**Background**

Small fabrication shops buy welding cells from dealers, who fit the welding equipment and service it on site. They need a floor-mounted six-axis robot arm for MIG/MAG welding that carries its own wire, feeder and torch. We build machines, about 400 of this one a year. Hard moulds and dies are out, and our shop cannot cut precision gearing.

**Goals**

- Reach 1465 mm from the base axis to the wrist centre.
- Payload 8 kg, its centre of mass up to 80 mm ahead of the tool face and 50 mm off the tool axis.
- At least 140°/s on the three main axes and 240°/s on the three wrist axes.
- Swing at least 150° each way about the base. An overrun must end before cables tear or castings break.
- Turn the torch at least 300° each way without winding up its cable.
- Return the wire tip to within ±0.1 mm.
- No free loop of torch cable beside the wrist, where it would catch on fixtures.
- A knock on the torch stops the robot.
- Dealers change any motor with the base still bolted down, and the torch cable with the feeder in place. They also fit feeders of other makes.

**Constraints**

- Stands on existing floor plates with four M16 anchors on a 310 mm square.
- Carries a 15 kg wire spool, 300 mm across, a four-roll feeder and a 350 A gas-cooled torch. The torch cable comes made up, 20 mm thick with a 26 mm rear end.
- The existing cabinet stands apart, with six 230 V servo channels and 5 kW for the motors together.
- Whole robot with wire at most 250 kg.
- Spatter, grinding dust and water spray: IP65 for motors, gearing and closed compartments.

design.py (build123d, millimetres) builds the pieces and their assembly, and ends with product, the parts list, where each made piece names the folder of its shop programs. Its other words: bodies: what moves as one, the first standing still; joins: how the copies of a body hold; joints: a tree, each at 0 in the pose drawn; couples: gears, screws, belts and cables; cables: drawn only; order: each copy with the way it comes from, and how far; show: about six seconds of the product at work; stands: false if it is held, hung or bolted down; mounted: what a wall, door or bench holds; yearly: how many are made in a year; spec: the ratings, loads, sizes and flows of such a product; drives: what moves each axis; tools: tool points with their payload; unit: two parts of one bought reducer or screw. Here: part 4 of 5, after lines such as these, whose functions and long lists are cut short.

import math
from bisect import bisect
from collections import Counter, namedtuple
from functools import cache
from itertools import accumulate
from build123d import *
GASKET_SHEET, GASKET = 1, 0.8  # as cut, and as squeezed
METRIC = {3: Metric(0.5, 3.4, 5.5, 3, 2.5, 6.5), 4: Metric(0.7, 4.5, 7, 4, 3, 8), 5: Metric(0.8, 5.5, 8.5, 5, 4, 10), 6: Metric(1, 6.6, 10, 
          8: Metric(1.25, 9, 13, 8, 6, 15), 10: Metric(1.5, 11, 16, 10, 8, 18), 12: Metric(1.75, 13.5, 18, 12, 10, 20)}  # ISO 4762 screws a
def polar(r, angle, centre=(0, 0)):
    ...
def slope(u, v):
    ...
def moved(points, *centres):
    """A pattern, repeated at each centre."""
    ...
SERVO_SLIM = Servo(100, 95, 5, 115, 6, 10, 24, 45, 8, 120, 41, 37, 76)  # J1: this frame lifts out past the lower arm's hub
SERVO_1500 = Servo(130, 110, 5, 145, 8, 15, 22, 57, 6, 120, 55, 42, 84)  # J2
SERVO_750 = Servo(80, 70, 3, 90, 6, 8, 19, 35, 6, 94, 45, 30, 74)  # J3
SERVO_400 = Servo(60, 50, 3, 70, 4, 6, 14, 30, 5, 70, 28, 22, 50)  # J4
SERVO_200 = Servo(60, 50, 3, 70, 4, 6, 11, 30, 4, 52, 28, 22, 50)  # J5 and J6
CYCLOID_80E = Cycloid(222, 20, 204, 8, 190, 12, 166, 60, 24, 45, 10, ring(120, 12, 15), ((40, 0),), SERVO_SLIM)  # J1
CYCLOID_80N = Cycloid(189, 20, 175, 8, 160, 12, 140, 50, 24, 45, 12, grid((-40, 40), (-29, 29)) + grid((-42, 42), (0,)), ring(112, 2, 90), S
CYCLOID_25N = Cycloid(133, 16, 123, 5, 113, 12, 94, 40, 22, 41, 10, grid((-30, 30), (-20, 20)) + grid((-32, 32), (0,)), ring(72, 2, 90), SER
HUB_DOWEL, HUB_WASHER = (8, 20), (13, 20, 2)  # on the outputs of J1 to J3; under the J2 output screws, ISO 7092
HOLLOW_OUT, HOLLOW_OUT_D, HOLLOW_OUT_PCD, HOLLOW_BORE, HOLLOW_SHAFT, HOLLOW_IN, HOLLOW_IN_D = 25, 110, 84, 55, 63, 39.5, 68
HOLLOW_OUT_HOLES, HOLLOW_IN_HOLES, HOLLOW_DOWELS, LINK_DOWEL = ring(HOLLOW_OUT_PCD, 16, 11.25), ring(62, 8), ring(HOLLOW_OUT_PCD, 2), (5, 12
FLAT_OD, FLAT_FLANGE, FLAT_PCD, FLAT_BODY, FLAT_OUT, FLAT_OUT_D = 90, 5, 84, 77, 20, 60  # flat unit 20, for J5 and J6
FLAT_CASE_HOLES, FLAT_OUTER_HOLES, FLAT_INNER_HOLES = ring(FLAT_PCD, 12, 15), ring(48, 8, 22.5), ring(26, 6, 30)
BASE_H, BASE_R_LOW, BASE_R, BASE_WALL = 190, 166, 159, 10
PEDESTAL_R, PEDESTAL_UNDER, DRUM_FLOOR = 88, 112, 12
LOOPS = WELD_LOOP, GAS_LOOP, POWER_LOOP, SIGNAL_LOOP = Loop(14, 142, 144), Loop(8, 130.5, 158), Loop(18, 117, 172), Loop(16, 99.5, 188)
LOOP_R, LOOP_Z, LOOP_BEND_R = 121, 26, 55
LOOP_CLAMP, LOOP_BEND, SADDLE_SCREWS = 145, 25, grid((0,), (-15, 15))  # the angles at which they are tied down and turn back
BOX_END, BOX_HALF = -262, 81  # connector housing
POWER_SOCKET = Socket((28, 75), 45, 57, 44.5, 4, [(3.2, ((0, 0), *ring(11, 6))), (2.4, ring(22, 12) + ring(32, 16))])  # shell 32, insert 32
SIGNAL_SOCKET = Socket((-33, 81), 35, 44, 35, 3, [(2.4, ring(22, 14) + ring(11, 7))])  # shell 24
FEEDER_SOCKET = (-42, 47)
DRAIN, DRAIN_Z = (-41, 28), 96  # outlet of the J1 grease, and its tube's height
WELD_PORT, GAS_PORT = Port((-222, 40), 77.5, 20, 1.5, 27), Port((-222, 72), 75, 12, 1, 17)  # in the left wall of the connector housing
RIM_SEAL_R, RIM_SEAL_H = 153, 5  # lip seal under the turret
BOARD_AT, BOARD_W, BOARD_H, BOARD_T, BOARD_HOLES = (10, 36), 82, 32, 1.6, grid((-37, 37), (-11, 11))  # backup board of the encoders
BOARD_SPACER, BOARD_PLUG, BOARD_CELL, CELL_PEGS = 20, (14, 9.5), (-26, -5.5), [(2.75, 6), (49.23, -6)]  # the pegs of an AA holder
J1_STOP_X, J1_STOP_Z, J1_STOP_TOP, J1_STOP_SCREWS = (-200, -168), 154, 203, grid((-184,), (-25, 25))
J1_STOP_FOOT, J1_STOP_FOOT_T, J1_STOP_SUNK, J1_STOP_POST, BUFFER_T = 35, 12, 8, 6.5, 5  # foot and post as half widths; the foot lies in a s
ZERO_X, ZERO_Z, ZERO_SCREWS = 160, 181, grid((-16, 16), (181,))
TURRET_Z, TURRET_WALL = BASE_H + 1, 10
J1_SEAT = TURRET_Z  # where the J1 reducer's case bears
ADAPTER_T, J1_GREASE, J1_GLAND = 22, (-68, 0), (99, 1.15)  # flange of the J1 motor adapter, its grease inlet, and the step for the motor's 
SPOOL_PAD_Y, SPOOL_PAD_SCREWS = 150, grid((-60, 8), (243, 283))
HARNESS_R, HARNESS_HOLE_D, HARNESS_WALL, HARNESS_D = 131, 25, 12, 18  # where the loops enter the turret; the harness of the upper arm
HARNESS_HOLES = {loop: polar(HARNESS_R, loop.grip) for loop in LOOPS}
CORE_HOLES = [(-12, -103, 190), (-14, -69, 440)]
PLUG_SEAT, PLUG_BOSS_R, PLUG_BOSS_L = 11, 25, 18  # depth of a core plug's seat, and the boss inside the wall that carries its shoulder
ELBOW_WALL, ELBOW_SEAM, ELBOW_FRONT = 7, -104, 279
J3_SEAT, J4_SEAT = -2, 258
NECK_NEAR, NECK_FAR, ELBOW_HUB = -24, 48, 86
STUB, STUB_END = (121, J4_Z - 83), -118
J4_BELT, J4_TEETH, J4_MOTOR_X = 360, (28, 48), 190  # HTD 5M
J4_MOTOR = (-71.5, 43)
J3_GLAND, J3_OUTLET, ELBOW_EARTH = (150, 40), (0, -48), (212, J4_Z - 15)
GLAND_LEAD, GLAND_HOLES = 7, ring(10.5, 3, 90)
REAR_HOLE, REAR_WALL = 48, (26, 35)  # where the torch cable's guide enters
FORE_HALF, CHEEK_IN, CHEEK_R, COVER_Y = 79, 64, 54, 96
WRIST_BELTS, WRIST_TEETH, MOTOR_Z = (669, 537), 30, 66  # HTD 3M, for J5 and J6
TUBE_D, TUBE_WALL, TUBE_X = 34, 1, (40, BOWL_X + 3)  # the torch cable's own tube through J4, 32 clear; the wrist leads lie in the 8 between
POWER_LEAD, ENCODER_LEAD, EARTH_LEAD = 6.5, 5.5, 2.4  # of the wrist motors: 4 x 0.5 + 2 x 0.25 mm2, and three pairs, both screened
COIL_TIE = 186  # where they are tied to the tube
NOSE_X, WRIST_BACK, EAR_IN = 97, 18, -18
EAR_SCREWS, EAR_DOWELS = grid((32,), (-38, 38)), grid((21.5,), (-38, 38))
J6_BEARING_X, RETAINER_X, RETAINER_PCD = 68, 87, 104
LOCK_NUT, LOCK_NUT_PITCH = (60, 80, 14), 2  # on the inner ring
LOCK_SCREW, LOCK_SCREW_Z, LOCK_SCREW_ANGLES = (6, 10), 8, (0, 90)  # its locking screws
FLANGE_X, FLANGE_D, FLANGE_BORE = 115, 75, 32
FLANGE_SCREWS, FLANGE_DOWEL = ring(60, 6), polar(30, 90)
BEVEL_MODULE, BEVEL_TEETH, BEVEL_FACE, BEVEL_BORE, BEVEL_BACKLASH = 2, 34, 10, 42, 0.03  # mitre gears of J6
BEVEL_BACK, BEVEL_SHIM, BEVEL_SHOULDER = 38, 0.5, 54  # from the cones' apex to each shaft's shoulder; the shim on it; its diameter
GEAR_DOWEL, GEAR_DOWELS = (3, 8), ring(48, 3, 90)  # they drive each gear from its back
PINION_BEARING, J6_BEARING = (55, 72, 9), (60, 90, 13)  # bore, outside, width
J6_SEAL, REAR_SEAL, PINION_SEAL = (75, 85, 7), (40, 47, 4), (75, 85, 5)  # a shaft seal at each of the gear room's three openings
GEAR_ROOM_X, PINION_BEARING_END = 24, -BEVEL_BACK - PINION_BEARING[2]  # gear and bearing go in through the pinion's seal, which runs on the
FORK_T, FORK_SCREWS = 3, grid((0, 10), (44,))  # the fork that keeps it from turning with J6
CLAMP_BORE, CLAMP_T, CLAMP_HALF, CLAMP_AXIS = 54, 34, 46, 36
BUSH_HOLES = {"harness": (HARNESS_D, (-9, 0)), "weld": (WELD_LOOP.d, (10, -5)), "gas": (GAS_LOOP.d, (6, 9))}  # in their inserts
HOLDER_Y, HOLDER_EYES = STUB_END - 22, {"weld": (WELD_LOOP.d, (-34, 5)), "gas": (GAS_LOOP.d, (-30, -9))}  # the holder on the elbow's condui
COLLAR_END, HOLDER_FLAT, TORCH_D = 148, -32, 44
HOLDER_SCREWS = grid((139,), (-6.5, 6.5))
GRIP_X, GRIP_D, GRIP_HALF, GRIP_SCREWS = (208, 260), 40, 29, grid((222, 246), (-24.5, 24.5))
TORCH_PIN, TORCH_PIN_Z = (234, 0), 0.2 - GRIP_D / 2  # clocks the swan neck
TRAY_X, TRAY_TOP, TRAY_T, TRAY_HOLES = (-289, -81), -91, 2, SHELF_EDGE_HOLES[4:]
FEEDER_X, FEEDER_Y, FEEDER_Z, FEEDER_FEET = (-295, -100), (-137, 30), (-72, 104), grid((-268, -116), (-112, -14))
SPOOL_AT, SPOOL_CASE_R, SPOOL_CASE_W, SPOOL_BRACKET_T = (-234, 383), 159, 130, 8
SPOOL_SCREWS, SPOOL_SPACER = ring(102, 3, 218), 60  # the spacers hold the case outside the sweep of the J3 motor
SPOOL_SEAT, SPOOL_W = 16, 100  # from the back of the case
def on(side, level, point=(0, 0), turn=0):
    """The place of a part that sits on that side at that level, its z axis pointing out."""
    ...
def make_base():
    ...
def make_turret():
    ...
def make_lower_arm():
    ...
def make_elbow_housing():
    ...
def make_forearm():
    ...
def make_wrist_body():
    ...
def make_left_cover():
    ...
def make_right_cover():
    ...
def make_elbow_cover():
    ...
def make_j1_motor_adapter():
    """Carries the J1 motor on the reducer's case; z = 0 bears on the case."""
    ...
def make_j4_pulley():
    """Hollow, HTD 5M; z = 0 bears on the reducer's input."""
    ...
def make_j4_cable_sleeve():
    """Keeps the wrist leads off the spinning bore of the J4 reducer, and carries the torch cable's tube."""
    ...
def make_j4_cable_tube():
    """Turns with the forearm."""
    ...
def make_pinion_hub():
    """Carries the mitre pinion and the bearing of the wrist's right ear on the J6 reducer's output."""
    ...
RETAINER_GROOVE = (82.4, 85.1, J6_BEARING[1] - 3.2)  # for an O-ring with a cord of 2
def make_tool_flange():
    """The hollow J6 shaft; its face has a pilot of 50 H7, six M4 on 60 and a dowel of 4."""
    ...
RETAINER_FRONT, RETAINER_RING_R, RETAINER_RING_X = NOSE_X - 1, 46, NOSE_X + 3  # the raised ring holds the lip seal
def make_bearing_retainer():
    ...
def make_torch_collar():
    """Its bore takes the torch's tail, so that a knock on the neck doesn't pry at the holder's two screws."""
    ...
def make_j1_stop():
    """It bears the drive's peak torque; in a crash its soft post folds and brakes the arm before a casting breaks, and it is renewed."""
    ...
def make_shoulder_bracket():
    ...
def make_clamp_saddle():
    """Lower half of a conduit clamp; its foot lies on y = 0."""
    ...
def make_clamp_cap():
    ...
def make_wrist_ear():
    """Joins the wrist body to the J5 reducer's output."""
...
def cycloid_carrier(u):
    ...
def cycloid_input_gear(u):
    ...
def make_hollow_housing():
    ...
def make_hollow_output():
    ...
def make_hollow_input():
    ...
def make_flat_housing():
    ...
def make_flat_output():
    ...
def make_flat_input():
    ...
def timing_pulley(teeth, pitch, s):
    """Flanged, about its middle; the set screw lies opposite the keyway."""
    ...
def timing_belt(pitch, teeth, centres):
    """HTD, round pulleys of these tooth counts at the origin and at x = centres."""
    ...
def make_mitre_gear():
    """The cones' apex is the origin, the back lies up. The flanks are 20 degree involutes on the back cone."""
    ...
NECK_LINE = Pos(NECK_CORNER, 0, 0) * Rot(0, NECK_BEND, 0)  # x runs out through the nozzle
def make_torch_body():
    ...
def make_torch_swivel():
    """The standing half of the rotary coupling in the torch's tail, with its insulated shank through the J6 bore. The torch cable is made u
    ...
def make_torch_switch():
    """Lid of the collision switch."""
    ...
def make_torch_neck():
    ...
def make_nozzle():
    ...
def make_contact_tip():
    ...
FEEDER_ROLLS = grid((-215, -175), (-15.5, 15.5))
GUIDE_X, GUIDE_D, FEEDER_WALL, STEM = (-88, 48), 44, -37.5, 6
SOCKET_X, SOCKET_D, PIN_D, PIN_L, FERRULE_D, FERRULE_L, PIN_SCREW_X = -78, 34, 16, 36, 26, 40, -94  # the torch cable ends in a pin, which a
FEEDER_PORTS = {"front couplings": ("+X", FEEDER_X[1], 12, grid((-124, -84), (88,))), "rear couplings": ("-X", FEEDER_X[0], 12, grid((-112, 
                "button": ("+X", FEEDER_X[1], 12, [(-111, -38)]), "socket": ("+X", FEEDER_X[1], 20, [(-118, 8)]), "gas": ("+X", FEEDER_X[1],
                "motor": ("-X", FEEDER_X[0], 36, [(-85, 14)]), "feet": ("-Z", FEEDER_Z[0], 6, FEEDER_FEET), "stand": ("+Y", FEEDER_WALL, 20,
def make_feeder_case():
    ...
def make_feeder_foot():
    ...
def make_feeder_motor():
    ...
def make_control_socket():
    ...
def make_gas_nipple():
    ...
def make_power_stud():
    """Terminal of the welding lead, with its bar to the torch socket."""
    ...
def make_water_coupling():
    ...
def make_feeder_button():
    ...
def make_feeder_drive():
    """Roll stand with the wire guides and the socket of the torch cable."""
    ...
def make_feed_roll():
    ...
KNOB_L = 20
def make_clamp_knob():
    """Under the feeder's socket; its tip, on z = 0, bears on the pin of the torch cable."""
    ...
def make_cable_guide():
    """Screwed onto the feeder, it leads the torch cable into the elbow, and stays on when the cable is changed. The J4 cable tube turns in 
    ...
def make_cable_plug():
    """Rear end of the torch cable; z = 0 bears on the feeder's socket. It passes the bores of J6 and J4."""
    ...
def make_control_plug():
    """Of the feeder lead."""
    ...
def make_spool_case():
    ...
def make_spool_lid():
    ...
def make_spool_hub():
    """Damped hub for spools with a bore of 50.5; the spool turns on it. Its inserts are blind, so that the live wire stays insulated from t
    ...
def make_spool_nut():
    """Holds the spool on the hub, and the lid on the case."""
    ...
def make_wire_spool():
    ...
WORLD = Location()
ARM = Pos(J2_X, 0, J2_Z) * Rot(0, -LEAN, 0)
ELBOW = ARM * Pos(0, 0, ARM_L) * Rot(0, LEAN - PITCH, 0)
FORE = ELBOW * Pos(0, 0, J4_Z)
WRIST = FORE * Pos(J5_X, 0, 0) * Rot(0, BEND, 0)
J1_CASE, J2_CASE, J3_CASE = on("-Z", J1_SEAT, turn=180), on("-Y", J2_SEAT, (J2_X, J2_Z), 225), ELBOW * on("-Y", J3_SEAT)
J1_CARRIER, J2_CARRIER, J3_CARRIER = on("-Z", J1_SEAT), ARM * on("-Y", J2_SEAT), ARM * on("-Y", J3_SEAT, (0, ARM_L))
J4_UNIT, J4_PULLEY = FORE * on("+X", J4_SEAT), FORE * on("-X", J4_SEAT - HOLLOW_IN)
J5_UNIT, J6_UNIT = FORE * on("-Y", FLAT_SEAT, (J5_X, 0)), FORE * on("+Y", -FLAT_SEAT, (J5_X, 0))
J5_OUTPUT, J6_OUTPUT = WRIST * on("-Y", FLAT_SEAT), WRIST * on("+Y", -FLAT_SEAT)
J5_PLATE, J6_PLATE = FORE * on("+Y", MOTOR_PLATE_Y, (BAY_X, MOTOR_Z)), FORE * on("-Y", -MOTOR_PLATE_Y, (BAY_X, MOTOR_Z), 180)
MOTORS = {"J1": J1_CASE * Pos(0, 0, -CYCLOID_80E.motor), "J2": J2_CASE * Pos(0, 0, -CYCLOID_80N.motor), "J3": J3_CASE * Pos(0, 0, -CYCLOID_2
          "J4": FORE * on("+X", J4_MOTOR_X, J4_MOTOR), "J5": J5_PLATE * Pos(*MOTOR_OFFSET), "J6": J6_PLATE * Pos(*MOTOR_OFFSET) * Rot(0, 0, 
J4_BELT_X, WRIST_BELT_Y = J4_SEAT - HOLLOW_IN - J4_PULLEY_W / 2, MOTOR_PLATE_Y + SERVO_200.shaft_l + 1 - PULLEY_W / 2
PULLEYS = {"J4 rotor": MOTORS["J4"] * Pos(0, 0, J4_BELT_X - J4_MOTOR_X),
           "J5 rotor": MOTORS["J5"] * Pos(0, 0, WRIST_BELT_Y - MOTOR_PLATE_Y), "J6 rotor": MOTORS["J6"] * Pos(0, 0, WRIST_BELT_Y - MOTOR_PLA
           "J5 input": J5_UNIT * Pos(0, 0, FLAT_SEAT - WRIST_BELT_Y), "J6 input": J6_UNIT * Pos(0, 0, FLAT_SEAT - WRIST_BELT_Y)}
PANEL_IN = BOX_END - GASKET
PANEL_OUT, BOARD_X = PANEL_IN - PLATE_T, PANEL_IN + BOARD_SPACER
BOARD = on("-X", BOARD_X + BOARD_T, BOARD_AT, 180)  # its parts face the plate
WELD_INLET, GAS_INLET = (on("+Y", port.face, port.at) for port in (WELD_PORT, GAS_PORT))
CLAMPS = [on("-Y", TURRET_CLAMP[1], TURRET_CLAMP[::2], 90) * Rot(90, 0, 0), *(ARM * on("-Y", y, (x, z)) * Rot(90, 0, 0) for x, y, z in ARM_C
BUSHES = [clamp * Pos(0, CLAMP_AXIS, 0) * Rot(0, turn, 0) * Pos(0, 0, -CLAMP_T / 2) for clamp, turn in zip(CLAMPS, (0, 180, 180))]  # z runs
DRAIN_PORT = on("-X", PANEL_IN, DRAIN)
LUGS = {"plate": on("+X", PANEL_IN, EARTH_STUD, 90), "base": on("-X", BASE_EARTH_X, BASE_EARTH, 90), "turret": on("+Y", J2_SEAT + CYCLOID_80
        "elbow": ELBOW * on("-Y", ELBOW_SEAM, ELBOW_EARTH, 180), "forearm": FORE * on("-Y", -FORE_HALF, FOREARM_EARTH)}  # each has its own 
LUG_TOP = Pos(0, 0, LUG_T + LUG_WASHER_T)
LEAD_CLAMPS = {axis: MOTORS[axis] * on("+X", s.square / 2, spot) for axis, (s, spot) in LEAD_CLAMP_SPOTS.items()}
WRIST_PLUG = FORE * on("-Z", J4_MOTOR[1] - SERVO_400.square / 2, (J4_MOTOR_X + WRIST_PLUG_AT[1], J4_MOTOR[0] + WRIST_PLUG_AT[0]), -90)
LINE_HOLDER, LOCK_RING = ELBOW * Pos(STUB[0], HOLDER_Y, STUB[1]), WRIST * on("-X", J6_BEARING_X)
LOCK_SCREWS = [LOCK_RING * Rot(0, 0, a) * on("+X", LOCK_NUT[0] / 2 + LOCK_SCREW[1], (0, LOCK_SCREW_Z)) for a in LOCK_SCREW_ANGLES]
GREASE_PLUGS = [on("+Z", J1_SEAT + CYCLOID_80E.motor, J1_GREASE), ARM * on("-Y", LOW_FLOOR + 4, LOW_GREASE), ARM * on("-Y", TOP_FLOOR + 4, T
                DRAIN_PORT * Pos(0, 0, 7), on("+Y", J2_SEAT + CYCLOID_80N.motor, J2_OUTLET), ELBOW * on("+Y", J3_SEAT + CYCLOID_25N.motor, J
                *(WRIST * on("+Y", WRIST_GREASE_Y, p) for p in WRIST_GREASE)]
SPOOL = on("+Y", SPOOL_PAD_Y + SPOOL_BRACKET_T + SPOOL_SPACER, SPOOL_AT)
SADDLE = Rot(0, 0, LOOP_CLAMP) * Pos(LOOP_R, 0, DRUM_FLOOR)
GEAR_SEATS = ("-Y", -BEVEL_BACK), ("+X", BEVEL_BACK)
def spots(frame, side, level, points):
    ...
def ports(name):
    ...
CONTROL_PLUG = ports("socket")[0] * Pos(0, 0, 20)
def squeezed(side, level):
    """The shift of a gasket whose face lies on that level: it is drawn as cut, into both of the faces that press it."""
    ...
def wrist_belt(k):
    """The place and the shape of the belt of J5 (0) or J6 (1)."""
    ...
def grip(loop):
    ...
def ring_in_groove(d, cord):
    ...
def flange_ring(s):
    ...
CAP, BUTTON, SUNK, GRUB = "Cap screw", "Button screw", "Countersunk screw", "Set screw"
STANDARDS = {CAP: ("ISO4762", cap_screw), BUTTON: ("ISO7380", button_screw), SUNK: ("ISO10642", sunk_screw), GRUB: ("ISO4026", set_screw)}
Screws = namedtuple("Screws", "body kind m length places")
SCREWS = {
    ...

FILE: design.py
    "fork": Screws("wrist", BUTTON, 4, 10, spots(WRIST, "-X", WRIST_BACK - FORK_T, FORK_SCREWS)),
    "pinion hub": Screws("J6 pinion", CAP, 4, 25, spots(WRIST, "+Y", -34, FLAT_INNER_HOLES)),
    "collar": Screws("tool", CAP, 4, 20, spots(WRIST, "+X", FLANGE_X + 13, FLANGE_SCREWS)),
    "holder": Screws("tool", CAP, 5, 16, spots(WRIST, "-Z", HOLDER_FLAT - 7, HOLDER_SCREWS)),
    "torch cap": Screws("tool", CAP, 4, 16, spots(WRIST, "+Z", 8, GRIP_SCREWS)),
}


def screws(kind, m, length):
    """Every copy of one size."""
    return [place * STANDARDS[kind][1](m, length) for s in SCREWS.values() if s[1:4] == (kind, m, length) for place in s.places]


# Dowels: the link, the piece that they are pressed into, their size, their places in the joint's face, and their kind.
# Where a reducer's output centres the link, they are diamond pins: they bear in the way of the torque, and are free along the radius.
ROUND, DIAMOND = "Dowel", "Diamond pin"
Dowels = namedtuple("Dowels", "body into size places kind", defaults=[ROUND])


def radial(frame, level, points):
    """Places on a reducer's output, each with its x axis along the radius."""
    return [frame * on("+Z", level, p, slope(*p)) for p in points]


DOWELS = {
    "J1": Dowels("base", "Base-1", HUB_DOWEL, radial(J1_CARRIER, CYCLOID_80E.out, CYCLOID_80E.dowels), DIAMOND),
    "J2": Dowels("lower arm", "Lower arm-1", HUB_DOWEL, radial(J2_CARRIER, CYCLOID_80N.out, CYCLOID_80N.dowels), DIAMOND),
    "J3": Dowels("lower arm", "Lower arm-1", HUB_DOWEL, radial(J3_CARRIER, CYCLOID_25N.out, CYCLOID_25N.dowels), DIAMOND),
    "J4": Dowels("forearm", "Forearm-1", LINK_DOWEL, radial(J4_UNIT, HOLLOW_OUT, HOLLOW_DOWELS), DIAMOND),
    "ear": Dowels("wrist", "Wrist body-1", LINK_DOWEL, spots(WRIST, "+X", WRIST_BACK, EAR_DOWELS)),
    "pinion": Dowels("J6 pinion", "Pinion hub-1", GEAR_DOWEL, spots(WRIST, *GEAR_SEATS[0], GEAR_DOWELS)),
    "gear": Dowels("tool", "Tool flange-1", GEAR_DOWEL, spots(WRIST, *GEAR_SEATS[1], GEAR_DOWELS)),
}


def dowels(size, kind=ROUND):
    shape = dowel(*size) if kind == ROUND else diamond_pin(*size)
    return [place * Pos(0, 0, -size[1] / 2) * shape for s in DOWELS.values() if (s.size, s.kind) == (size, kind) for place in s.places]


if __name__ == "__main__":
    saddle, clamp_cap, buffer, shim, motor_plate, forearm_gasket = make_clamp_saddle(), make_clamp_cap(), make_stop_buffer(), make_gear_shim(), make_motor_plate(), make_forearm_gasket()
    small = MOTORS["J5"], MOTORS["J6"]
    assembly = Compound(children=[
        make_base(),  # Base-1
        squeezed("-X", BOX_END) * make_connector_gasket(),  # Connector gasket-1
        Pos(PANEL_IN, 0, 0) * make_connector_plate(),  # Connector plate-1
        on("-X", PANEL_OUT, POWER_SOCKET.at) * panel_socket(POWER_SOCKET),  # Power socket-1
        on("-X", PANEL_OUT, SIGNAL_SOCKET.at) * panel_socket(SIGNAL_SOCKET),  # Panel socket-1
        on("-X", PANEL_OUT, FEEDER_SOCKET) * make_feeder_socket(),  # Feeder socket-1
        on("+X", PANEL_IN, FEEDER_SOCKET) * nut(16, 19, 2.5),  # Socket nut-1
        *[place * Pos(0, 0, LUG_WASHER_T) * make_earth_lug() for place in LUGS.values()],  # Earth lug
        *[place * hoop(4.3, 8, LUG_WASHER_T) for place in LUGS.values()],  # Earth washer
        LUGS["plate"] * LUG_TOP * nut(4, 7, 3.2),  # Earth nut-1
        DRAIN_PORT * make_drain_port(),  # Drain port-1
        on("-X", PANEL_OUT, DRAIN) * nut(12, 15, 2.5),  # Drain port nut-1
        *[place * make_board_spacer() for place in spots(WORLD, "+X", PANEL_IN, moved(BOARD_HOLES, BOARD_AT))],  # Board spacer
        BOARD * make_backup_board(),  # Backup board-1
        squeezed("-X", PANEL_OUT) * make_door_gasket(),  # Door gasket-1
        Pos(PANEL_OUT - GASKET, 0, 0) * make_battery_door(),  # Battery door-1
        WELD_INLET * make_weld_port(),  # Welding port-1

        GAS_INLET * make_gas_port(),  # Gas port-1
        make_j1_stop(),  # J1 stop-1
        *[on(side, y, (sum(J1_STOP_X) / 2, J1_STOP_TOP - 9)) * buffer for side, y in (("-Y", -J1_STOP_POST), ("+Y", J1_STOP_POST))],  # Stop buffer
        on("+X", ZERO_X - 3, (0, ZERO_Z)) * make_zero_plate(),  # Zero plate-1
        on("-Z", PEDESTAL_UNDER - 2) * make_drain_elbow(),  # Drain elbow-1
        *[place * make_grease_plug() for place in GREASE_PLUGS],  # Grease plug
        Pos(0, 0, BASE_H - RIM_SEAL_H) * make_rim_seal(),  # Rim seal-1
        SADDLE * make_harness_saddle(),  # Harness saddle-1

        make_turret(),  # Turret-1
        grip(POWER_LOOP),  # Power grip-1
        grip(SIGNAL_LOOP),  # Harness grip-1
        grip(WELD_LOOP),  # Welding lead grip-1
        grip(GAS_LOOP),  # Gas hose grip-1
        *[place * make_harness_clamp() for place in LEAD_CLAMPS.values()],  # Harness clamp
        J1_CASE * cycloid_case(CYCLOID_80E),  # J1 reducer case-1
        J1_CARRIER * cycloid_carrier(CYCLOID_80E),  # J1 reducer carrier-1
        J1_CASE * cycloid_input_gear(CYCLOID_80E),  # J1 input gear-1
        J1_CASE * Pos(0, 0, -CYCLOID_80E.spigot_l / 2) * ring_in_groove(CYCLOID_80E.spigot, 2.5),  # J1 O-ring-1
        Pos(0, 0, J1_SEAT) * make_j1_motor_adapter(),  # J1 motor adapter-1
        J2_CASE * cycloid_case(CYCLOID_80N),  # J2 reducer case-1
        J2_CARRIER * cycloid_carrier(CYCLOID_80N),  # J2 reducer carrier-1
        J2_CASE * cycloid_input_gear(CYCLOID_80N),  # J2 input gear-1
        J2_CASE * Pos(0, 0, -CYCLOID_80N.spigot_l / 2) * ring_in_groove(CYCLOID_80N.spigot, 2.5),  # J2 O-ring-1
        MOTORS["J1"] * servo_stator(SERVO_SLIM),  # Stator 1500 W slim-1
        MOTORS["J1"] * servo_rotor(SERVO_SLIM),  # Rotor 1500 W slim-1
        MOTORS["J1"] * servo_brake(SERVO_SLIM),  # Brake 1500 W slim-1
        MOTORS["J1"] * servo_encoder(SERVO_SLIM),  # Encoder 1500 W slim-1
        MOTORS["J1"] * Pos(0, 0, J1_GLAND[1] / 2) * o_ring(SERVO_SLIM.pilot, 1.5),  # J1 motor O-ring-1
        MOTORS["J2"] * servo_stator(SERVO_1500),  # Stator 1500 W-1
        MOTORS["J2"] * servo_rotor(SERVO_1500),  # Rotor 1500 W-1
        MOTORS["J2"] * servo_brake(SERVO_1500),  # Brake 1500 W-1
        MOTORS["J2"] * servo_encoder(SERVO_1500),  # Encoder 1500 W-1
        MOTORS["J2"] * flange_ring(SERVO_1500),  # Motor O-ring-1
        make_shoulder_bracket(),  # Shoulder bracket-1
        *[place * saddle for place in CLAMPS],  # Clamp saddle
        *[place * clamp_cap for place in CLAMPS],  # Clamp cap
        *[place * make_clamp_bush() for place in BUSHES],  # Clamp bush
        Pos(0, SPOOL_PAD_Y, 0) * make_spool_bracket(),  # Spool bracket-1
        *[place * hoop(METRIC[8].clear, 20, SPOOL_SPACER) for place in spots(WORLD, "+Y", SPOOL_PAD_Y + SPOOL_BRACKET_T, moved(SPOOL_SCREWS, SPOOL_AT))],  # Spool spacer
        SPOOL * make_spool_case(),  # Spool case-1
        SPOOL * make_spool_lid(),  # Spool lid-1
        SPOOL * make_spool_hub(),  # Spool hub-1
        SPOOL * make_wire_spool(),  # Wire spool-1
        *[SPOOL * Pos(0, 0, z) * make_spool_nut() for z in (SPOOL_SEAT + SPOOL_W, SPOOL_CASE_W)],  # Spool nut

        ARM * make_lower_arm(),  # Lower arm-1
        *[ARM * on("+Y", y - PLUG_SEAT, (x, z)) * make_core_plug() for x, y, z in CORE_HOLES],  # Core plug
        *[place * Pos(0, 0, -HUB_WASHER[2]) * hoop(*HUB_WASHER) for place in SCREWS["J2 output"].places],  # Hardened washer

        ELBOW * make_elbow_housing(),  # Elbow housing-1
        J3_CASE * cycloid_case(CYCLOID_25N),  # J3 reducer case-1
        J3_CARRIER * cycloid_carrier(CYCLOID_25N),  # J3 reducer carrier-1
        J3_CASE * cycloid_input_gear(CYCLOID_25N),  # J3 input gear-1
        J3_CASE * Pos(0, 0, -CYCLOID_25N.spigot_l / 2) * ring_in_groove(CYCLOID_25N.spigot, 2.5),  # J3 O-ring-1
        MOTORS["J3"] * servo_stator(SERVO_750),  # Stator 750 W-1
        MOTORS["J3"] * servo_rotor(SERVO_750),  # Rotor 750 W-1
        MOTORS["J3"] * servo_brake(SERVO_750),  # Brake 750 W-1
        MOTORS["J3"] * servo_encoder(SERVO_750),  # Encoder 750 W-1
        MOTORS["J3"] * flange_ring(SERVO_750),  # J3 motor O-ring-1
        ELBOW * squeezed("+Y", NECK_NEAR + 3) * make_hatch_gasket(),  # Hatch gasket-1
        ELBOW * Pos(0, NECK_NEAR, 0) * make_hatch(),  # Hatch-1
        ELBOW * on("-Y", STUB_END, STUB) * make_conduit_fitting(),  # Conduit fitting-1
        LINE_HOLDER * make_line_holder(),  # Line holder-1
        ELBOW * on("+Y", NECK_FAR - 1, J3_GLAND) * make_gland(),  # Cable gland-1
        FORE * on("+X", REAR_WALL[0]) * grommet(GUIDE_D - 0.6, REAR_HOLE, REAR_WALL[1] - REAR_WALL[0]),  # Rear grommet-1
        J4_UNIT * make_hollow_housing(),  # J4 reducer housing-1
        J4_UNIT * make_hollow_output(),  # J4 reducer output-1
        J4_UNIT * make_hollow_input(),  # J4 wave generator-1
        J4_PULLEY * make_j4_pulley(),  # J4 pulley-1
        FORE * make_j4_motor_bracket(),  # J4 motor bracket-1
        MOTORS["J4"] * servo_stator(SERVO_400),  # Stator 400 W-1
        MOTORS["J4"] * servo_rotor(SERVO_400),  # Rotor 400 W-1
        MOTORS["J4"] * servo_brake(SERVO_400),  # Brake 400 W-1
        MOTORS["J4"] * servo_encoder(SERVO_400),  # Encoder 400 W-1
        WRIST_PLUG * make_wrist_socket(),  # Wrist socket-1
        WRIST_PLUG * make_wrist_plug(),  # Wrist plug-1
        PULLEYS["J4 rotor"] * timing_pulley(J4_TEETH[0], 5, SERVO_400),  # J4 motor pulley-1
        FORE * on("+X", J4_BELT_X, turn=slope(*J4_MOTOR)) * timing_belt(5, J4_TEETH[::-1], math.hypot(*J4_MOTOR)),  # J4 belt-1
        ELBOW * squeezed("-Y", ELBOW_SEAM) * make_elbow_gasket(),  # Elbow gasket-1
        ELBOW * make_elbow_cover(),  # Elbow cover-1

        ELBOW * make_shelf_bracket(),  # Shelf bracket-1
        FORE * make_feeder_shelf(),  # Feeder shelf-1
        FORE * make_feeder_tray(),  # Feeder tray-1
        FORE * make_feeder_case(),  # Feeder case-1
        *[place * make_feeder_foot() for place in ports("feet")],  # Feeder foot
        ports("motor")[0] * make_feeder_motor(),  # Feeder motor-1
        *[place * make_water_coupling() for place in ports("front couplings") + ports("rear couplings")],  # Water coupling
        ports("button")[0] * make_feeder_button(),  # Inching button-1
        ports("socket")[0] * make_control_socket(),  # Control socket-1
        ports("gas")[0] * make_gas_nipple(),  # Gas nipple-1
        ports("stud")[0] * make_power_stud(),  # Power stud-1
        FORE * make_feeder_drive(),  # Feeder roll stand-1
        *[place * make_feed_roll() for place in spots(FORE, "+Y", 0, FEEDER_ROLLS)],  # Feed roll
        CONTROL_PLUG * make_control_plug(),  # Control plug-1
        FORE * on("+X", 0) * make_cable_guide(),  # Torch cable guide-1
        FORE * on("+X", SOCKET_X) * make_cable_plug(),  # Torch cable plug-1
        FORE * on("-Z", -PIN_D / 2, (PIN_SCREW_X, 0)) * make_clamp_knob(),  # Clamp knob-1

        FORE * make_forearm(),  # Forearm-1
        FORE * make_j4_cable_sleeve(),  # J4 cable sleeve-1
        FORE * make_j4_cable_tube(),  # J4 cable tube-1
        FORE * on("+X", GUIDE_X[1]) * make_v_ring(),  # V-ring-1
        FORE * make_cable_tie(),  # Cable tie-1
        J5_UNIT * make_flat_housing(),  # J5 reducer housing-1
        J5_OUTPUT * make_flat_output(),  # J5 reducer output-1
        J5_UNIT * make_flat_input(),  # J5 wave generator-1
        J6_UNIT * make_flat_housing(),  # J6 reducer housing-1
        J6_OUTPUT * make_flat_output(),  # J6 reducer output-1
        J6_UNIT * make_flat_input(),  # J6 wave generator-1
        *[place * motor_plate for place in (J5_PLATE, J6_PLATE)],  # Motor plate
        *[place * servo_stator(SERVO_200) for place in small],  # Stator 200 W
        *[place * servo_rotor(SERVO_200) for place in small],  # Rotor 200 W
        *[place * servo_brake(SERVO_200) for place in small],  # Brake 200 W
        *[place * servo_encoder(SERVO_200) for place in small],  # Encoder 200 W
        *[PULLEYS[body] * timing_pulley(WRIST_TEETH, 3, SERVO_200) for body in ("J5 rotor", "J6 rotor", "J5 input", "J6 input")],  # Wrist pulley
        wrist_belt(0),  # J5 belt-1
        wrist_belt(1),  # J6 belt-1
        *[FORE * squeezed("+Y", y) * forearm_gasket for y in (FORE_HALF, -FORE_HALF - GASKET)],  # Forearm gasket
        FORE * Pos(0, FORE_HALF + GASKET, 0) * make_left_cover(),  # Left cover-1
        FORE * Pos(0, -FORE_HALF - GASKET, 0) * make_right_cover(),  # Right cover-1

        WRIST * make_wrist_body(),  # Wrist body-1
        WRIST * make_wrist_ear(),  # Wrist ear-1
        WRIST * make_pinion_hub(),  # Pinion hub-1
        WRIST * on("-Y", -BEVEL_BACK) * bearing_ring(PINION_BEARING, False),  # Pinion bearing inner ring-1
        WRIST * on("-Y", -BEVEL_BACK) * bearing_ring(PINION_BEARING, True),  # Pinion bearing outer ring-1
        WRIST * on("-Y", PINION_BEARING_END) * lip_seal(PINION_SEAL),  # Pinion seal-1
        *[WRIST * on(side, 0) * make_mitre_gear() for side, _ in GEAR_SEATS],  # Mitre gear
        *[WRIST * on(*shoulder) * Pos(0, 0, -BEVEL_SHIM) * shim for shoulder in GEAR_SEATS],  # Gear shim
        WRIST * make_tool_flange(),  # Tool flange-1
        WRIST * on("+X", J6_BEARING_X) * bearing_ring(J6_BEARING, False),  # J6 bearing inner ring-1
        WRIST * on("+X", J6_BEARING_X) * bearing_ring(J6_BEARING, True),  # J6 bearing outer ring-1
        LOCK_RING * make_lock_nut(),  # Lock nut-1
        *[place * set_screw(*LOCK_SCREW) for place in LOCK_SCREWS],  # Lock screw
        WRIST * on("-X", GEAR_ROOM_X) * lip_seal(REAR_SEAL),  # Rear seal-1
        WRIST * make_bearing_retainer(),  # Bearing retainer-1
        WRIST * on("+X", sum(RETAINER_GROOVE[:2]) / 2) * ring_in_groove(J6_BEARING[1], 2),  # Retainer O-ring-1
        WRIST * on("+X", RETAINER_RING_X - J6_SEAL[2]) * lip_seal(J6_SEAL),  # Lip seal-1
        WRIST * Pos(WRIST_BACK, 0, 0) * make_swivel_fork(),  # Swivel fork-1

        WRIST * on("+X", FLANGE_X - 5, FLANGE_DOWEL) * dowel(4, 10),  # Dowel-1
        WRIST * on("+Z", TORCH_PIN_Z - 6, TORCH_PIN) * dowel(4, 10),  # Dowel-2
        WRIST * make_torch_collar(),  # Torch collar-1
        WRIST * make_torch_holder(),  # Torch holder-1
        WRIST * make_torch_cap(),  # Torch cap-1
        WRIST * make_torch_body(),  # Torch body-1
        WRIST * make_torch_swivel(),  # Torch swivel-1
        WRIST * make_torch_switch(),  # Torch switch lid-1
        WRIST * Rot(45, 0, 0) * Pos(286, 0, 20) * hoop(4, 11, 2),  # Torch button-1
        WRIST * make_torch_neck(),  # Torch neck-1
        WRIST * NECK_LINE * on("+X", 0) * make_nozzle(),  # Gas nozzle-1
        WRIST * NECK_LINE * on("+X", 0) * make_contact_tip(),  # Contact tip-1

        *dowels(GEAR_DOWEL),  # Dowel 3x8
        *dowels(LINK_DOWEL),  # Dowel 5x12
        *dowels(LINK_DOWEL, DIAMOND),  # Diamond pin 5x12
        *dowels(HUB_DOWEL, DIAMOND),  # Diamond pin 8x20
        *screws(CAP, 3, 10),  # Cap screw M3x10
        *screws(CAP, 3, 20),  # Cap screw M3x20
        *screws(CAP, 4, 10),  # Cap screw M4x10
        *screws(CAP, 4, 12),  # Cap screw M4x12
        *screws(CAP, 4, 16),  # Cap screw M4x16
        *screws(CAP, 4, 20),  # Cap screw M4x20
        *screws(CAP, 4, 25),  # Cap screw M4x25
        *screws(CAP, 5, 12),  # Cap screw M5x12
        *screws(CAP, 5, 16),  # Cap screw M5x16
        *screws(CAP, 5, 20),  # Cap screw M5x20
        *screws(CAP, 5, 25),  # Cap screw M5x25
        *screws(CAP, 6, 16),  # Cap screw M6x16
        *screws(CAP, 6, 20),  # Cap screw M6x20
        *screws(CAP, 6, 25),  # Cap screw M6x25
        *screws(CAP, 6, 45),  # Cap screw M6x45
        *screws(CAP, 8, 20),  # Cap screw M8x20
        *screws(CAP, 8, 25),  # Cap screw M8x25
        *screws(CAP, 8, 35),  # Cap screw M8x35
        *screws(CAP, 8, 55),  # Cap screw M8x55
        *screws(CAP, 8, 80),  # Cap screw M8x80
        *screws(CAP, 10, 25),  # Cap screw M10x25
        *screws(CAP, 10, 30),  # Cap screw M10x30
        *screws(CAP, 10, 35),  # Cap screw M10x35
        *screws(CAP, 12, 35),  # Cap screw M12x35
        *screws(BUTTON, 3, 6),  # Button screw M3x6
        *screws(BUTTON, 4, 6),  # Button screw M4x6
        *screws(BUTTON, 4, 8),  # Button screw M4x8
        *screws(BUTTON, 4, 10),  # Button screw M4x10
        *screws(BUTTON, 5, 10),  # Button screw M5x10
        *screws(BUTTON, 5, 12),  # Button screw M5x12
        *screws(BUTTON, 6, 8),  # Button screw M6x8
        *screws(SUNK, 3, 8),  # Countersunk screw M3x8
        *screws(SUNK, 3, 10),  # Countersunk screw M3x10
        *screws(SUNK, 5, 35),  # Countersunk screw M5x35
        *screws(GRUB, 3, 5),  # Set screw M3x5
    ])


# ================================================================ the product
def screw_name(s):
    return f"{s.kind} M{s.m}x{s.length}"


def dowel_name(s):
    return f"{s.kind} {s.size[0]}x{s.size[1]}"


def copies_in(table, name, sets):
    """The names of the copies in these sets."""
    names, counts = [], Counter()
    for key, s in table.items():
        names += [f"{name(s)}-{counts[name(s)] + k + 1}" for k in range(len(s.places)) if key in sets]
        counts[name(s)] += len(s.places)
    return names


def screws_of(*sets):
    return copies_in(SCREWS, screw_name, sets)


def dowels_of(*sets):
    return copies_in(DOWELS, dowel_name, sets)


def copies(name, count):
    return [f"{name}-{k + 1}" for k in range(count)]


def earth_parts(body):
    return [f"Earth {part}-{list(LUGS).index(body) + 1}" for part in ("washer", "lug") if body in LUGS]


def link(body, *names):
    return [*names, *earth_parts(body), *screws_of(*[key for key, s in SCREWS.items() if s.body == body]), *dowels_of(*[key for key, s in DOWELS.items() if s.body == body])]


def point(frame, x=0, y=0, z=0):
    return [round(v, 3) for v in (frame * Pos(x, y, z)).position]


def way(frame, x=0, y=0, z=0):
    return [round(v, 6) for v in (frame * Pos(x, y, z)).position - frame.position]


def made(name, material, finish, **more):
    return {name: {"folder": name.lower().replace(" ", "_"), "material": material, "finish": finish, **more}}


def unit(title, material, *parts):
    """A bought part, or the parts of one unit; each is (name, finish, grams, threads ...)."""
    return {name: {"bought": title, "material": material, "finish": finish, "grams": grams, **({"threads": threads} if threads else {})} for name, finish, grams, *threads in parts}


def thread(m, start, end, at=(0, 0), pitch=None, male=False, axis="Z"):
    return {"male": male, "d": m, "pitch": pitch or METRIC[m].pitch, "from": point(on("+" + axis, start, at)), "to": point(on("+" + axis, end, at))}


def stem(port):
    return thread(FEEDER_PORTS[port][2], 0, -STEM, pitch=1, male=True)


def port_thread(port, at):
    side, level, m, _ = FEEDER_PORTS[port]
    return {"male": False, "d": m, "pitch": 1, "from": point(on(side, level, at)), "to": point(on(side, level, at), z=-STEM)}


def servo_parts(watts, s, torque, rpm, grams, kind=""):
    shaft, size = [thread(6, s.shaft_l, s.shaft_l - 18)] if s.shaft > 15 else [], f"{watts} W{kind}"
    return unit(f"AC servo motor {watts} W 230 V, {torque} N m, to {rpm} rpm, flange {s.square}, with shaft seal, thermal protector, 24 V spring brake and 23-bit multi-turn encoder", "steel",
                (f"Stator {size}", "black paint", 0.55 * grams), (f"Rotor {size}", "steel", 0.23 * grams, *shaft), (f"Brake {size}", "black paint", 0.18 * grams), (f"Encoder {size}", "black plastic", 0.04 * grams))


def cycloid_parts(axis, size, u, grams):
    return unit(f"two-stage cycloidal reducer size {size}, ratio {RATIOS[axis]}, with angular contact main bearings and output seal", "steel", (f"{axis} reducer case", "steel", 0.375 * (grams - 300)),
                (f"{axis} reducer carrier", "steel", 0.625 * (grams - 300), *[thread(u.out_m, u.out, u.out - 2 * u.out_m, p) for p in u.out_holes]), (f"{axis} input gear", "blackened steel", 300))


def servo(watts, k=1, kind=""):
    return [f"{part} {watts} W{kind}-{k}" for part in ("Stator", "Brake", "Encoder", "Rotor")]


def cycloid(axis):
    return [f"{axis} reducer case-1", f"{axis} reducer carrier-1", f"{axis} input gear-1"]


def flat_parts(axis, torque):
    return unit(f"flat strain wave reducer size 20, ratio {RATIOS[axis]}, {torque} N m, with crossed roller bearing and seals", "steel", (f"{axis} reducer housing", "steel", 450),
                (f"{axis} reducer output", "steel", 250, *[thread(4, FLAT_OUT, FLAT_OUT - 10, p) for p in FLAT_OUTER_HOLES + FLAT_INNER_HOLES]), (f"{axis} wave generator", "steel", 120))


def strain_wave(axis):
    return [f"{axis} reducer housing-1", f"{axis} reducer output-1", f"{axis} wave generator-1"]


def hinge(name, parent, child, frame, axis, **more):
    return {"name": name, "type": "hinge", "on": parent, "moves": child, "at": point(frame), "axis": way(frame, *axis), **more}


def put(names, frame=None, travel=0, x=0, y=0, z=0):
    step = {"put": [names] if isinstance(names, str) else names}
    return {**step, "from": way(frame, x, y, z), "travel": travel} if frame else step


def fasten(key, sunk=0):
    s = SCREWS[key]
    return put(screws_of(key), s.places[0], s.length + 2 * s.m + sunk, z=1)


def pin(key, sense):
    """Presses a set of dowels in; sense: from the side to which their places face, or from the other."""
    s = DOWELS[key]
    return put(dowels_of(key), s.places[0], s.size[1], z=sense)


def lay_earth(body):
    return [put(name, LUGS[body], 15, z=1) for name in earth_parts(body)]


def fitted(name, how):
    return {"put": [name], "in_place": how}


def group(name, *steps):
    return {"group": name, "steps": list(steps)}


def cable(d, finish, *stops):
    """Each stop: link, frame, point and heading."""
    return {"d": d, "finish": finish, "through": [[body, point(frame, *at), way(frame, *heading)] for body, frame, at, heading in stops]}


def earth_lead(lug, *stops):
    return cable(EARTH_LEAD, "green yellow plastic", *stops, (stops[-1][0], LUGS[lug], (12, 0, 2 + LUG_WASHER_T), BACK))


def at_socket(s, y=0, z=0):
    return "base", WORLD, (PANEL_OUT + 14, s.at[0] + y, s.at[1] + z), AHEAD

def in_grip(loop, z=HARNESS_WALL + 4):
    return "turret", WORLD, (*HARNESS_HOLES[loop], TURRET_Z + z), UP


def j1_loop(loop, riser):
    """From the saddle round the drum's floor, back above it, and up through the turret's grip."""
    def stop(body, angle, bent=0):
        along, up = polar(1, bent)
        a = angle - math.degrees(LOOP_BEND_R * up / loop.r)
        return body, WORLD, (*polar(loop.r, a), LOOP_Z + LOOP_BEND_R * (1 - along)), (*polar(-along, a + 90), up)
    foot = loop.grip - math.degrees(1.3 * LOOP_BEND_R / loop.r)
    return [*(stop("base", LOOP_CLAMP + (LOOP_BEND - LOOP_CLAMP) * k / 3) for k in range(3)), *(stop("base", LOOP_BEND, bent) for bent in (0, 45, 90, 135)),
            *(stop("turret", LOOP_BEND + (foot - LOOP_BEND) * k / 3, 180) for k in range(4)), riser, in_grip(loop, -2), in_grip(loop)]


def up_the_arm(line):
    """One of the three lines that run side by side from the turret's clamp, in a loop over J2, and through the two clamps of the lower arm."""
    hole = BUSH_HOLES[line][1]
    clamped = lambda body, bush: [(body, bush, (*hole, z), UP) for z in (0, CLAMP_T)]
    free = lambda body, frame, at, heading: (body, frame * Plane(at, x_dir=Vector(RIGHT).cross(Vector(heading)), z_dir=heading).location, (*hole, 0), UP)
    return [*clamped("turret", BUSHES[0]), free("turret", WORLD, (100, -215, 295), (1, -0.3, 0.5)), free("lower arm", ARM, (45, -255, -20), UP), *clamped("lower arm", BUSHES[1]), *clamped("lower arm", BUSHES[2])]


def in_holder(line):
    x, z = HOLDER_EYES[line][1]
    return [("elbow", LINE_HOLDER, (x, y, z), LEFT) for y in (-5, 5)]


def motor_lead(axis, s, k, d, *stops):
    """A motor's power and brake lead (k = 0) or its encoder lead (1), into its socket."""
    return cable(d, "black rubber", *stops, (stops[-1][0], MOTORS[axis], servo_sockets(s)[k], UP))


def motor_leads(axis, s, sizes, starts, *stops):
    """Both leads, each from its own start, then side by side."""
    beside = lambda k: Pos(way(MOTORS[axis], y=(2 * k - 1) * sizes[1 - k] * 0.55))
    return [motor_lead(axis, s, k, sizes[k], *starts[k], *[(body, beside(k) * frame, at, heading) for body, frame, at, heading in stops]) for k in (0, 1)]


def through_gland(k):
    """The way of one lead from the elbow's junction, down the neck and out through its hole of the gland."""
    x, z = moved([(u, -v) for u, v in GLAND_HOLES], J3_GLAND)[k]
    u, v = x - J3_GLAND[0], z - J3_GLAND[1]
    return [ELBOW_JUNCTION, ("elbow", ELBOW * Pos(0, v, u), (138, 2, 132), (1, 0.4, 0)), ("elbow", ELBOW * Pos(u, v, 0), (176, 7, 89), (-0.1, 0.1, -1)), ("elbow", ELBOW * Pos(u, v, v / 2), (158, 11, 57), (-0.5, 0.4, -1)),
            ("elbow", ELBOW, (x, NECK_FAR - 10, z), LEFT), ("elbow", ELBOW, (x, NECK_FAR + 26, z), LEFT)]


def through_j4(lead):
    """One of the five wrist leads, which lie side by side: from their plug, in a coil round the torch cable's tube that opens and closes as J4 turns, and on the tube through the sleeve."""
    offset = WRIST_LEADS[lead]

    def round_tube(body, x, r, angle, slant):
        around, along = polar(1, slant)
        a = angle - math.degrees(offset * along / r)
        return body, FORE, (x + offset * around, *polar(r, a)), (along, *polar(around, a + 90))
    eighths, slant, lying = round(8 * COIL_TURNS), slope(2 * math.pi * COIL_R, COIL_PITCH), (TUBE_D + POWER_LEAD) / 2 + 0.2
    return [("elbow", WRIST_PLUG, (offset, -20, PLUG_HIGH / 2 + 1), RIGHT), ("elbow", FORE * Pos(*polar(offset, 45), 0), (87, -55, -21), (-0.9, 1, -0.7)),
            *(round_tube("elbow" if k <= eighths / 2 else "forearm", COIL_X + k * COIL_PITCH / 8, COIL_R, 45 * k - 90, slant) for k in range(eighths + 1)),
            round_tube("forearm", COIL_TIE - 40, COIL_R, 45, 50), *(round_tube("forearm", x, lying, 90, 90) for x in (COIL_TIE - 2, J4_SEAT + 16))]


WHITE, BLACK, GOLD, HARNESS = "#e9e9e7 paint", "black paint", "#8f7c5a anodised aluminium", "#d8d8d6 plastic"
ALLOY, CAST_ALLOY, SHEET = "aluminium 6061-T6", "aluminium A356", "mild steel S235"
AHEAD, BACK, LEFT, RIGHT, UP, DOWN = (1, 0, 0), (-1, 0, 0), (0, 1, 0), (0, -1, 0), (0, 0, 1), (0, 0, -1)
RATIOS = {"J1": 153, "J2": 129, "J3": 126, "J4": 50, "J5": 100, "J6": 50}
J1_SERVO = servo(1500, kind=" slim")
FEEDER = ["Feeder case-1", *copies("Feeder foot", 4), "Feeder motor-1", *copies("Water coupling", 4), "Inching button-1", "Control socket-1", "Gas nipple-1", "Power stud-1", "Feeder roll stand-1", *copies("Feed roll", 4)]
GRIPS = ["Power grip-1", "Harness grip-1", "Welding lead grip-1", "Gas hose grip-1"]
SPOOL_UNIT = ["Spool case-1", "Spool lid-1", "Spool hub-1", "Wire spool-1", *copies("Spool nut", 2)]
TORCH = ["Torch body-1", "Torch switch lid-1", "Torch button-1", "Torch neck-1", "Gas nozzle-1", "Contact tip-1"]
WRIST_LEADS = {"J6 power": -10.6, "J5 encoder": -4.3, "earth": 0, "J5 power": 4.8, "J6 encoder": 11.1}  # their places in the ribbon
COIL_X, COIL_R, COIL_PITCH, COIL_TURNS = 66, 29, 30, 2.25  # over J4's range its radius goes from 23 to 38
BASE_JUNCTION = "base", WORLD, (-162, -15, 50), (1, 0.6, -0.4)
ARM_JUNCTION = "turret", WORLD, (-148, -69, 250), (0.1, -1, 0.1)
ELBOW_JUNCTION = "elbow", ELBOW, (117, -40, 114), (-0.3, 1, 0.4)

product = {
    "name": "Six-axis arc welding robot, 1465 reach, 8 kg",
    "yearly": 400,
    "pieces": {
        **made("Base", "cast iron", BLACK), **made("Turret", "ductile iron", WHITE),
        **{k: v for name in ("Lower arm", "Elbow housing", "Elbow cover", "Forearm", "Left cover", "Right cover", "Wrist body") for k, v in made(name, CAST_ALLOY, WHITE).items()},
        **made("Wrist ear", ALLOY, WHITE), **made("Bearing retainer", ALLOY, WHITE), **made("Clamp saddle", ALLOY, WHITE), **made("Clamp cap", ALLOY, WHITE), **made("Hatch", "aluminium 5052-H32", WHITE),
        **made("J1 motor adapter", ALLOY, "aluminium"), **made("J4 pulley", ALLOY, "aluminium"), **made("J4 cable sleeve", "acetal (POM)", "white plastic"),
        **made("J4 cable tube", "stainless steel 304", "stainless steel"), **made("Gear shim", "stainless steel 304", "stainless steel"),
        **made("Pinion hub", "steel C45", "steel"), **made("Swivel fork", "stainless steel 304", "stainless steel"), **made("Tool flange", "stainless steel 303", "stainless steel"),
        **made("Torch collar", ALLOY, GOLD), **made("Torch holder", ALLOY, GOLD), **made("Torch cap", ALLOY, GOLD),
        **made("J1 stop", "mild steel S235", "blackened steel"), **made("Stop buffer", "rubber NBR", "black rubber"), **made("Shoulder bracket", ALLOY, BLACK), **made("Zero plate", "stainless steel 304", "stainless steel"),
        **made("Connector plate", SHEET, BLACK), **made("Battery door", SHEET, BLACK), **made("Backup board", "FR4", "green"), **made("J4 motor bracket", SHEET, "zinc steel"), **made("Motor plate", "aluminium 5052-H32", "aluminium"),
        **made("Feeder shelf", "phenolic laminate", "black plastic"), **made("Feeder tray", SHEET, BLACK), **made("Shelf bracket", SHEET, BLACK), **made("Spool bracket", SHEET, BLACK),
        **{k: v for name in ("Connector gasket", "Door gasket", "Hatch gasket", "Elbow gasket", "Forearm gasket") for k, v in made(name, "rubber NBR", "light grey rubber").items()},
        **servo_parts(1500, SERVO_SLIM, 4.9, 6000, 6000, " slim"), **servo_parts(1500, SERVO_1500, 7.16, 3500, 9500),
        **servo_parts(750, SERVO_750, 2.39, 5000, 3400), **servo_parts(400, SERVO_400, 1.27, 6000, 1800), **servo_parts(200, SERVO_200, 0.64, 6000, 1300),
        **cycloid_parts("J1", "80E, 784 N m", CYCLOID_80E, 13100), **cycloid_parts("J2", "80N, 784 N m", CYCLOID_80N, 9300), **cycloid_parts("J3", "25N, 245 N m", CYCLOID_25N, 3800),
        **unit(f"flat hollow strain wave reducer size 40, ratio 50, 96 N m, big bore {HOLLOW_BORE}, with crossed roller bearing and seals", "steel", ("J4 reducer housing", "steel", 2900),
               ("J4 reducer output", "steel", 1400, *[thread(5, HOLLOW_OUT, HOLLOW_OUT - 12, p) for p in HOLLOW_OUT_HOLES]),
               ("J4 wave generator", "steel", 400, *[thread(3, -HOLLOW_IN, 6.5 - HOLLOW_IN, p) for p in HOLLOW_IN_HOLES])),
        **flat_parts("J5", 28), **flat_parts("J6", 17),
        **unit(f"timing pulley HTD 5M, {J4_TEETH[0]} teeth, bore 14 with keyway", "aluminium", ("J4 motor pulley", "aluminium", 45, thread(3, -21, -SERVO_400.shaft / 2, axis="X"))),
        **unit("timing pulley HTD 3M, 30 teeth, bore 11 with keyway", "aluminium", ("Wrist pulley", "aluminium", 20, thread(3, -13, -SERVO_200.shaft / 2, axis="X"))),
        **unit(f"timing belt HTD {J4_BELT}-5M-9", "rubber", ("J4 belt", "black rubber", 12)),
        **unit(f"timing belt HTD {WRIST_BELTS[0]}-3M-9", "rubber", ("J5 belt", "black rubber", 15)), **unit(f"timing belt HTD {WRIST_BELTS[1]}-3M-9", "rubber", ("J6 belt", "black rubber", 12)),
        **unit(f"mitre gear module {BEVEL_MODULE}, {BEVEL_TEETH} teeth, case hardened, lapped as a pair, bore 42 H7, with three dowel holes", "steel", ("Mitre gear", "blackened steel", 170)),
        **unit("thin section ball bearing 6811, 55x72x9", "steel", ("Pinion bearing inner ring", "steel", 42), ("Pinion bearing outer ring", "steel", 42)),
        **unit("crossed roller bearing 60x90x13", "steel", ("J6 bearing inner ring", "steel", 140), ("J6 bearing outer ring", "steel", 160)),
        **unit("precision lock nut M60x2, 80 x 14, with two radial locking holes M6", "steel",
               ("Lock nut", "steel", 200, thread(LOCK_NUT[0], 0, LOCK_NUT[2], pitch=LOCK_NUT_PITCH), *[thread(LOCK_SCREW[0], LOCK_NUT[0] / 2, LOCK_NUT[1] / 2, (0, LOCK_SCREW_Z), axis=axis) for axis in "XY"])),
        **unit("set screw M6x10 with brass tip", "steel", ("Lock screw", "blackened steel", 1.5, thread(LOCK_SCREW[0], 0, -LOCK_SCREW[1], male=True))),
        **unit("hardened washer ISO 7092 12, 300 HV", "steel", ("Hardened washer", "zinc steel", 2.8)), **unit("spacer sleeve 9x20x60", "aluminium", ("Spool spacer", "aluminium", 40)),
        **unit(f"V-ring seal for a shaft of {TUBE_D}, NBR", "rubber NBR", ("V-ring", "black rubber", 2)), **{dowel_name(s): {"bought": f"ISO2338 {s.size[0]}x{s.size[1]}"} for s in DOWELS.values() if s.kind == ROUND},
        **unit("diamond locating pin, head 10 f7, shank 8 n6, 20 long, hardened and ground", "steel", ("Diamond pin 8x20", "steel", 8)),
        **unit("diamond locating pin, head 6 f7, shank 5 n6, 12 long, hardened and ground", "steel", ("Diamond pin 5x12", "steel", 1.8)),
        **unit("shaft seal 75x85x5 NBR", "rubber NBR", ("Pinion seal", "black rubber", 5)), **unit("shaft seal 40x47x4 NBR", "rubber NBR", ("Rear seal", "black rubber", 2)),
        **unit("shaft seal 75x85x7 NBR", "rubber NBR", ("Lip seal", "black rubber", 10)), **unit("axial lip seal for slewing rings, 296x306, NBR", "rubber NBR", ("Rim seal", "black rubber", 24)),
        "J1 O-ring": {"bought": "ORING 186x2.5"}, "J2 O-ring": {"bought": "ORING 156x2.5"}, "J3 O-ring": {"bought": "ORING 109x2.5"}, "Motor O-ring": {"bought": "ORING 112x2"},
        "J3 motor O-ring": {"bought": "ORING 72x2"}, "J1 motor O-ring": {"bought": "ORING 95x1.5"}, "Retainer O-ring": {"bought": "ORING 87x2"},
        "Dowel": {"bought": "ISO2338 4x10"}, "Earth nut": {"bought": "ISO4032 M4"},
        **unit("crimp ring terminal M4, 1.5 to 2.5 mm2", "copper", ("Earth lug", "tin", 0.7)), **unit("toothed lock washer DIN 6797 A 4.3", "spring steel", ("Earth washer", "zinc steel", 0.2)),
        **unit("screw plug M8x1 with captive NBR seal", "steel", ("Grease plug", "zinc steel", 5, thread(8, 0, -8, pitch=1, male=True))),
        **unit("push-in elbow M10x1, tube 6, swivelling", "brass", ("Drain elbow", "nickel", 14, thread(10, 0, -7, pitch=1, male=True))),
        **unit("push-in bulkhead fitting M12x1, tube 6, port M8x1", "brass", ("Drain port", "nickel", 20, thread(12, 0, 7, pitch=1, male=True), thread(8, 7, -2, pitch=1))),
        **unit("hex lock nut M12x1", "brass", ("Drain port nut", "nickel", 2, thread(12, 0, 2.5, pitch=1))), **unit("hex lock nut M16x1", "brass", ("Socket nut", "nickel", 2, thread(16, 0, 2.5, pitch=1))),
        **unit("core plug DIN 443, 40", "steel", ("Core plug", WHITE, 19)),
        **unit("circular panel socket VG 95234 shell 32, insert 32-7: 7 pins of 41 A, 28 of 22 A", "aluminium", ("Power socket", "aluminium", 140)),
        **unit("circular panel socket VG 95234 shell 24, 21 signal pins", "aluminium", ("Panel socket", "aluminium", 90)),
        **unit("circular panel socket M16, 7 pins, 5 A", "zinc", ("Feeder socket", "black plastic", 25, thread(16, 0, -10, pitch=1, male=True))),
        **unit("hexagon standoff M3x20, male and female", "brass", ("Board spacer", "brass", 4, thread(3, 0, -3, male=True), thread(3, BOARD_SPACER, BOARD_SPACER - 6))),
        **unit("conduit fitting M25x1.5, with seal for a cable of 18", "PA6", ("Conduit fitting", "#2b2b2d plastic", 40, thread(25, 0, -12, pitch=1.5, male=True))),
        **unit("cable gland M25x1.5, with insert for three cables of 7", "PA6", ("Cable gland", "black plastic", 20, thread(25, 0, -7, pitch=1.5, male=True))),
        **unit("split strain relief bush for a hole of 25, cable 16", "rubber NBR", ("Harness grip", "black rubber", 5)), **unit("split strain relief bush for a hole of 25, cable 18", "rubber NBR", ("Power grip", "black rubber", 4)),
        **unit("split strain relief bush for a hole of 25, cable 14", "rubber NBR", ("Welding lead grip", "black rubber", 6)), **unit("split strain relief bush for a hole of 25, hose 8", "rubber NBR", ("Gas hose grip", "black rubber", 9)),
        **unit("screw-on saddle for four cables, with ties", "PA6", ("Harness saddle", "black plastic", 10)), **unit("slit clamp insert 54, for lines of 18, 14 and 8", "rubber NBR", ("Clamp bush", "#d8d8d6 rubber", 75)),
        **unit("band clamp 50 with clips for lines of 14 and 8", "PA6", ("Line holder", "#2b2b2d plastic", 7)),
        **unit("insulated panel plug for welding leads, size 35-50, 400 A, M20x1.5, with seal", "brass", ("Welding port", "black plastic", 70, thread(WELD_PORT.m, 0, -12, pitch=WELD_PORT.pitch, male=True))),
        **unit("bulkhead fitting M12x1 with seal, hose nipple 8 to push-in 8", "brass", ("Gas port", "nickel", 20, thread(GAS_PORT.m, 0, -12, pitch=GAS_PORT.pitch, male=True))),
        **unit("keyed and latched connector, 24 poles and earth, 250 V 10 A, with a foot for bonding", "PA6", ("Wrist socket", "black plastic", 20), ("Wrist plug", "black plastic", 20)),
        **unit("circular cable plug with bayonet, 7 pins, 5 A", "PA6", ("Control plug", "black plastic", 15)),
        **unit("cable clamp 28 x 28 for bonding, with tie", "PA6", ("Harness clamp", "black plastic", 5)), **unit("cable tie 4.8 x 160", "PA6", ("Cable tie", "black plastic", 1)),
        **unit("grommet 43x48, for a wall of 9", "rubber NBR", ("Rear grommet", "black rubber", 7)),
        **unit("robot wire feeder, four rolls, motor 24 V 80 W, with gas valve", "steel",
               ("Feeder case", "#16295c paint", 2400, *[port_thread(name, p) for name, port in FEEDER_PORTS.items() for p in port[3]]),
               ("Feeder foot", "dark grey plastic", 12, stem("feet"), thread(5, FEEDER_Z[0] - TRAY_TOP, FEEDER_Z[0] - TRAY_TOP - 13)), ("Feeder motor", BLACK, 1700, stem("motor")),
               ("Water coupling", "black plastic", 25, stem("front couplings")), ("Inching button", "light grey plastic", 3, stem("button")), ("Control socket", "black plastic", 40, stem("socket")),
               ("Gas nipple", "nickel", 20, stem("gas")), ("Power stud", "dark grey plastic", 60, stem("stud")), ("Feed roll", "steel", 55),
               ("Feeder roll stand", "dark grey plastic", 1200, {**port_thread("stand", FEEDER_PORTS["stand"][3][0]), "male": True}, thread(SOCKET_D, GUIDE_X[0], SOCKET_X, pitch=1.5, male=True, axis="X"),
                thread(6, -PIN_D / 2, -SOCKET_D / 2, (PIN_SCREW_X, 0)))),
        **unit("guide tube for through-arm torch cables, 44 x 32, M34x1.5", "PA6", ("Torch cable guide", "#2b2b2d plastic", 110, thread(SOCKET_D, GUIDE_X[0], SOCKET_X, pitch=1.5))),
        **unit("power pin 16 of a made-up 350 A through-arm torch cable, with gas way and two switch contacts", "brass", ("Torch cable plug", "brass", 150)),
        **unit("fluted knob screw M6x20", "steel", ("Clamp knob", "blackened steel", 28, thread(6, 0, KNOB_L, male=True))),
        **unit("case for spools of 300", "PP", ("Spool case", "black plastic", 950)), **unit("lid for a spool case", "PP", ("Spool lid", "black plastic", 700)),
        **unit("damped spool hub, with three blind M8 steel inserts", "PA6", ("Spool hub", "black plastic", 450, thread(36, SPOOL_SEAT + SPOOL_W, SPOOL_CASE_W + 10, pitch=3, male=True), *[thread(8, 3, 13, (u, -v)) for u, v in SPOOL_SCREWS])),
        **unit("hand nut for a spool hub", "PA6", ("Spool nut", "black plastic", 25, thread(36, 0, 10, pitch=3))), **unit("welding wire G3Si1 1.2, 15 kg on a spool D300", "steel", ("Wire spool", "copper", 15700)),
        **unit("robot MIG torch 350 A, gas cooled, with collision switch and endless rotary coupling for current, gas and switch", "brass", ("Torch body", "#1d1d1f plastic", 1050), ("Torch swivel", "black plastic", 350),
               ("Torch switch lid", "copper", 15), ("Torch button", "light grey plastic", 1),
               ("Torch neck", "black plastic", 200), ("Gas nozzle", "copper", 50), ("Contact tip", "copper", 12)),
        **{screw_name(s): {"bought": f"{STANDARDS[s.kind][0]} M{s.m}x{s.length}", "finish": "zinc steel"} for s in SCREWS.values()},
    },
    "bodies": {
        "base": link("base", "Base-1", "J1 reducer carrier-1"),
        "turret": link("turret", "Turret-1", *GRIPS, *copies("Harness clamp", 2), "J1 reducer case-1", "J1 O-ring-1", "J1 motor adapter-1", "Grease plug-1", "Grease plug-5", "J2 reducer case-1", "J2 O-ring-1",
                       *J1_SERVO[:3], "J1 motor O-ring-1", *servo(1500)[:3], "Motor O-ring-1",
                       "Shoulder bracket-1", "Clamp saddle-1", "Clamp cap-1", "Clamp bush-1", "Spool bracket-1", *copies("Spool spacer", 3), *SPOOL_UNIT),  # the wire spool turns on its hub as it pays out
        "lower arm": link("lower arm", "Lower arm-1", "J2 reducer carrier-1", "J3 reducer carrier-1", *copies("Core plug", 2), "Grease plug-2", "Grease plug-3", *copies("Hardened washer", 6),
                          *[f"Clamp {part}-{k}" for part in ("saddle", "cap", "bush") for k in (2, 3)]),
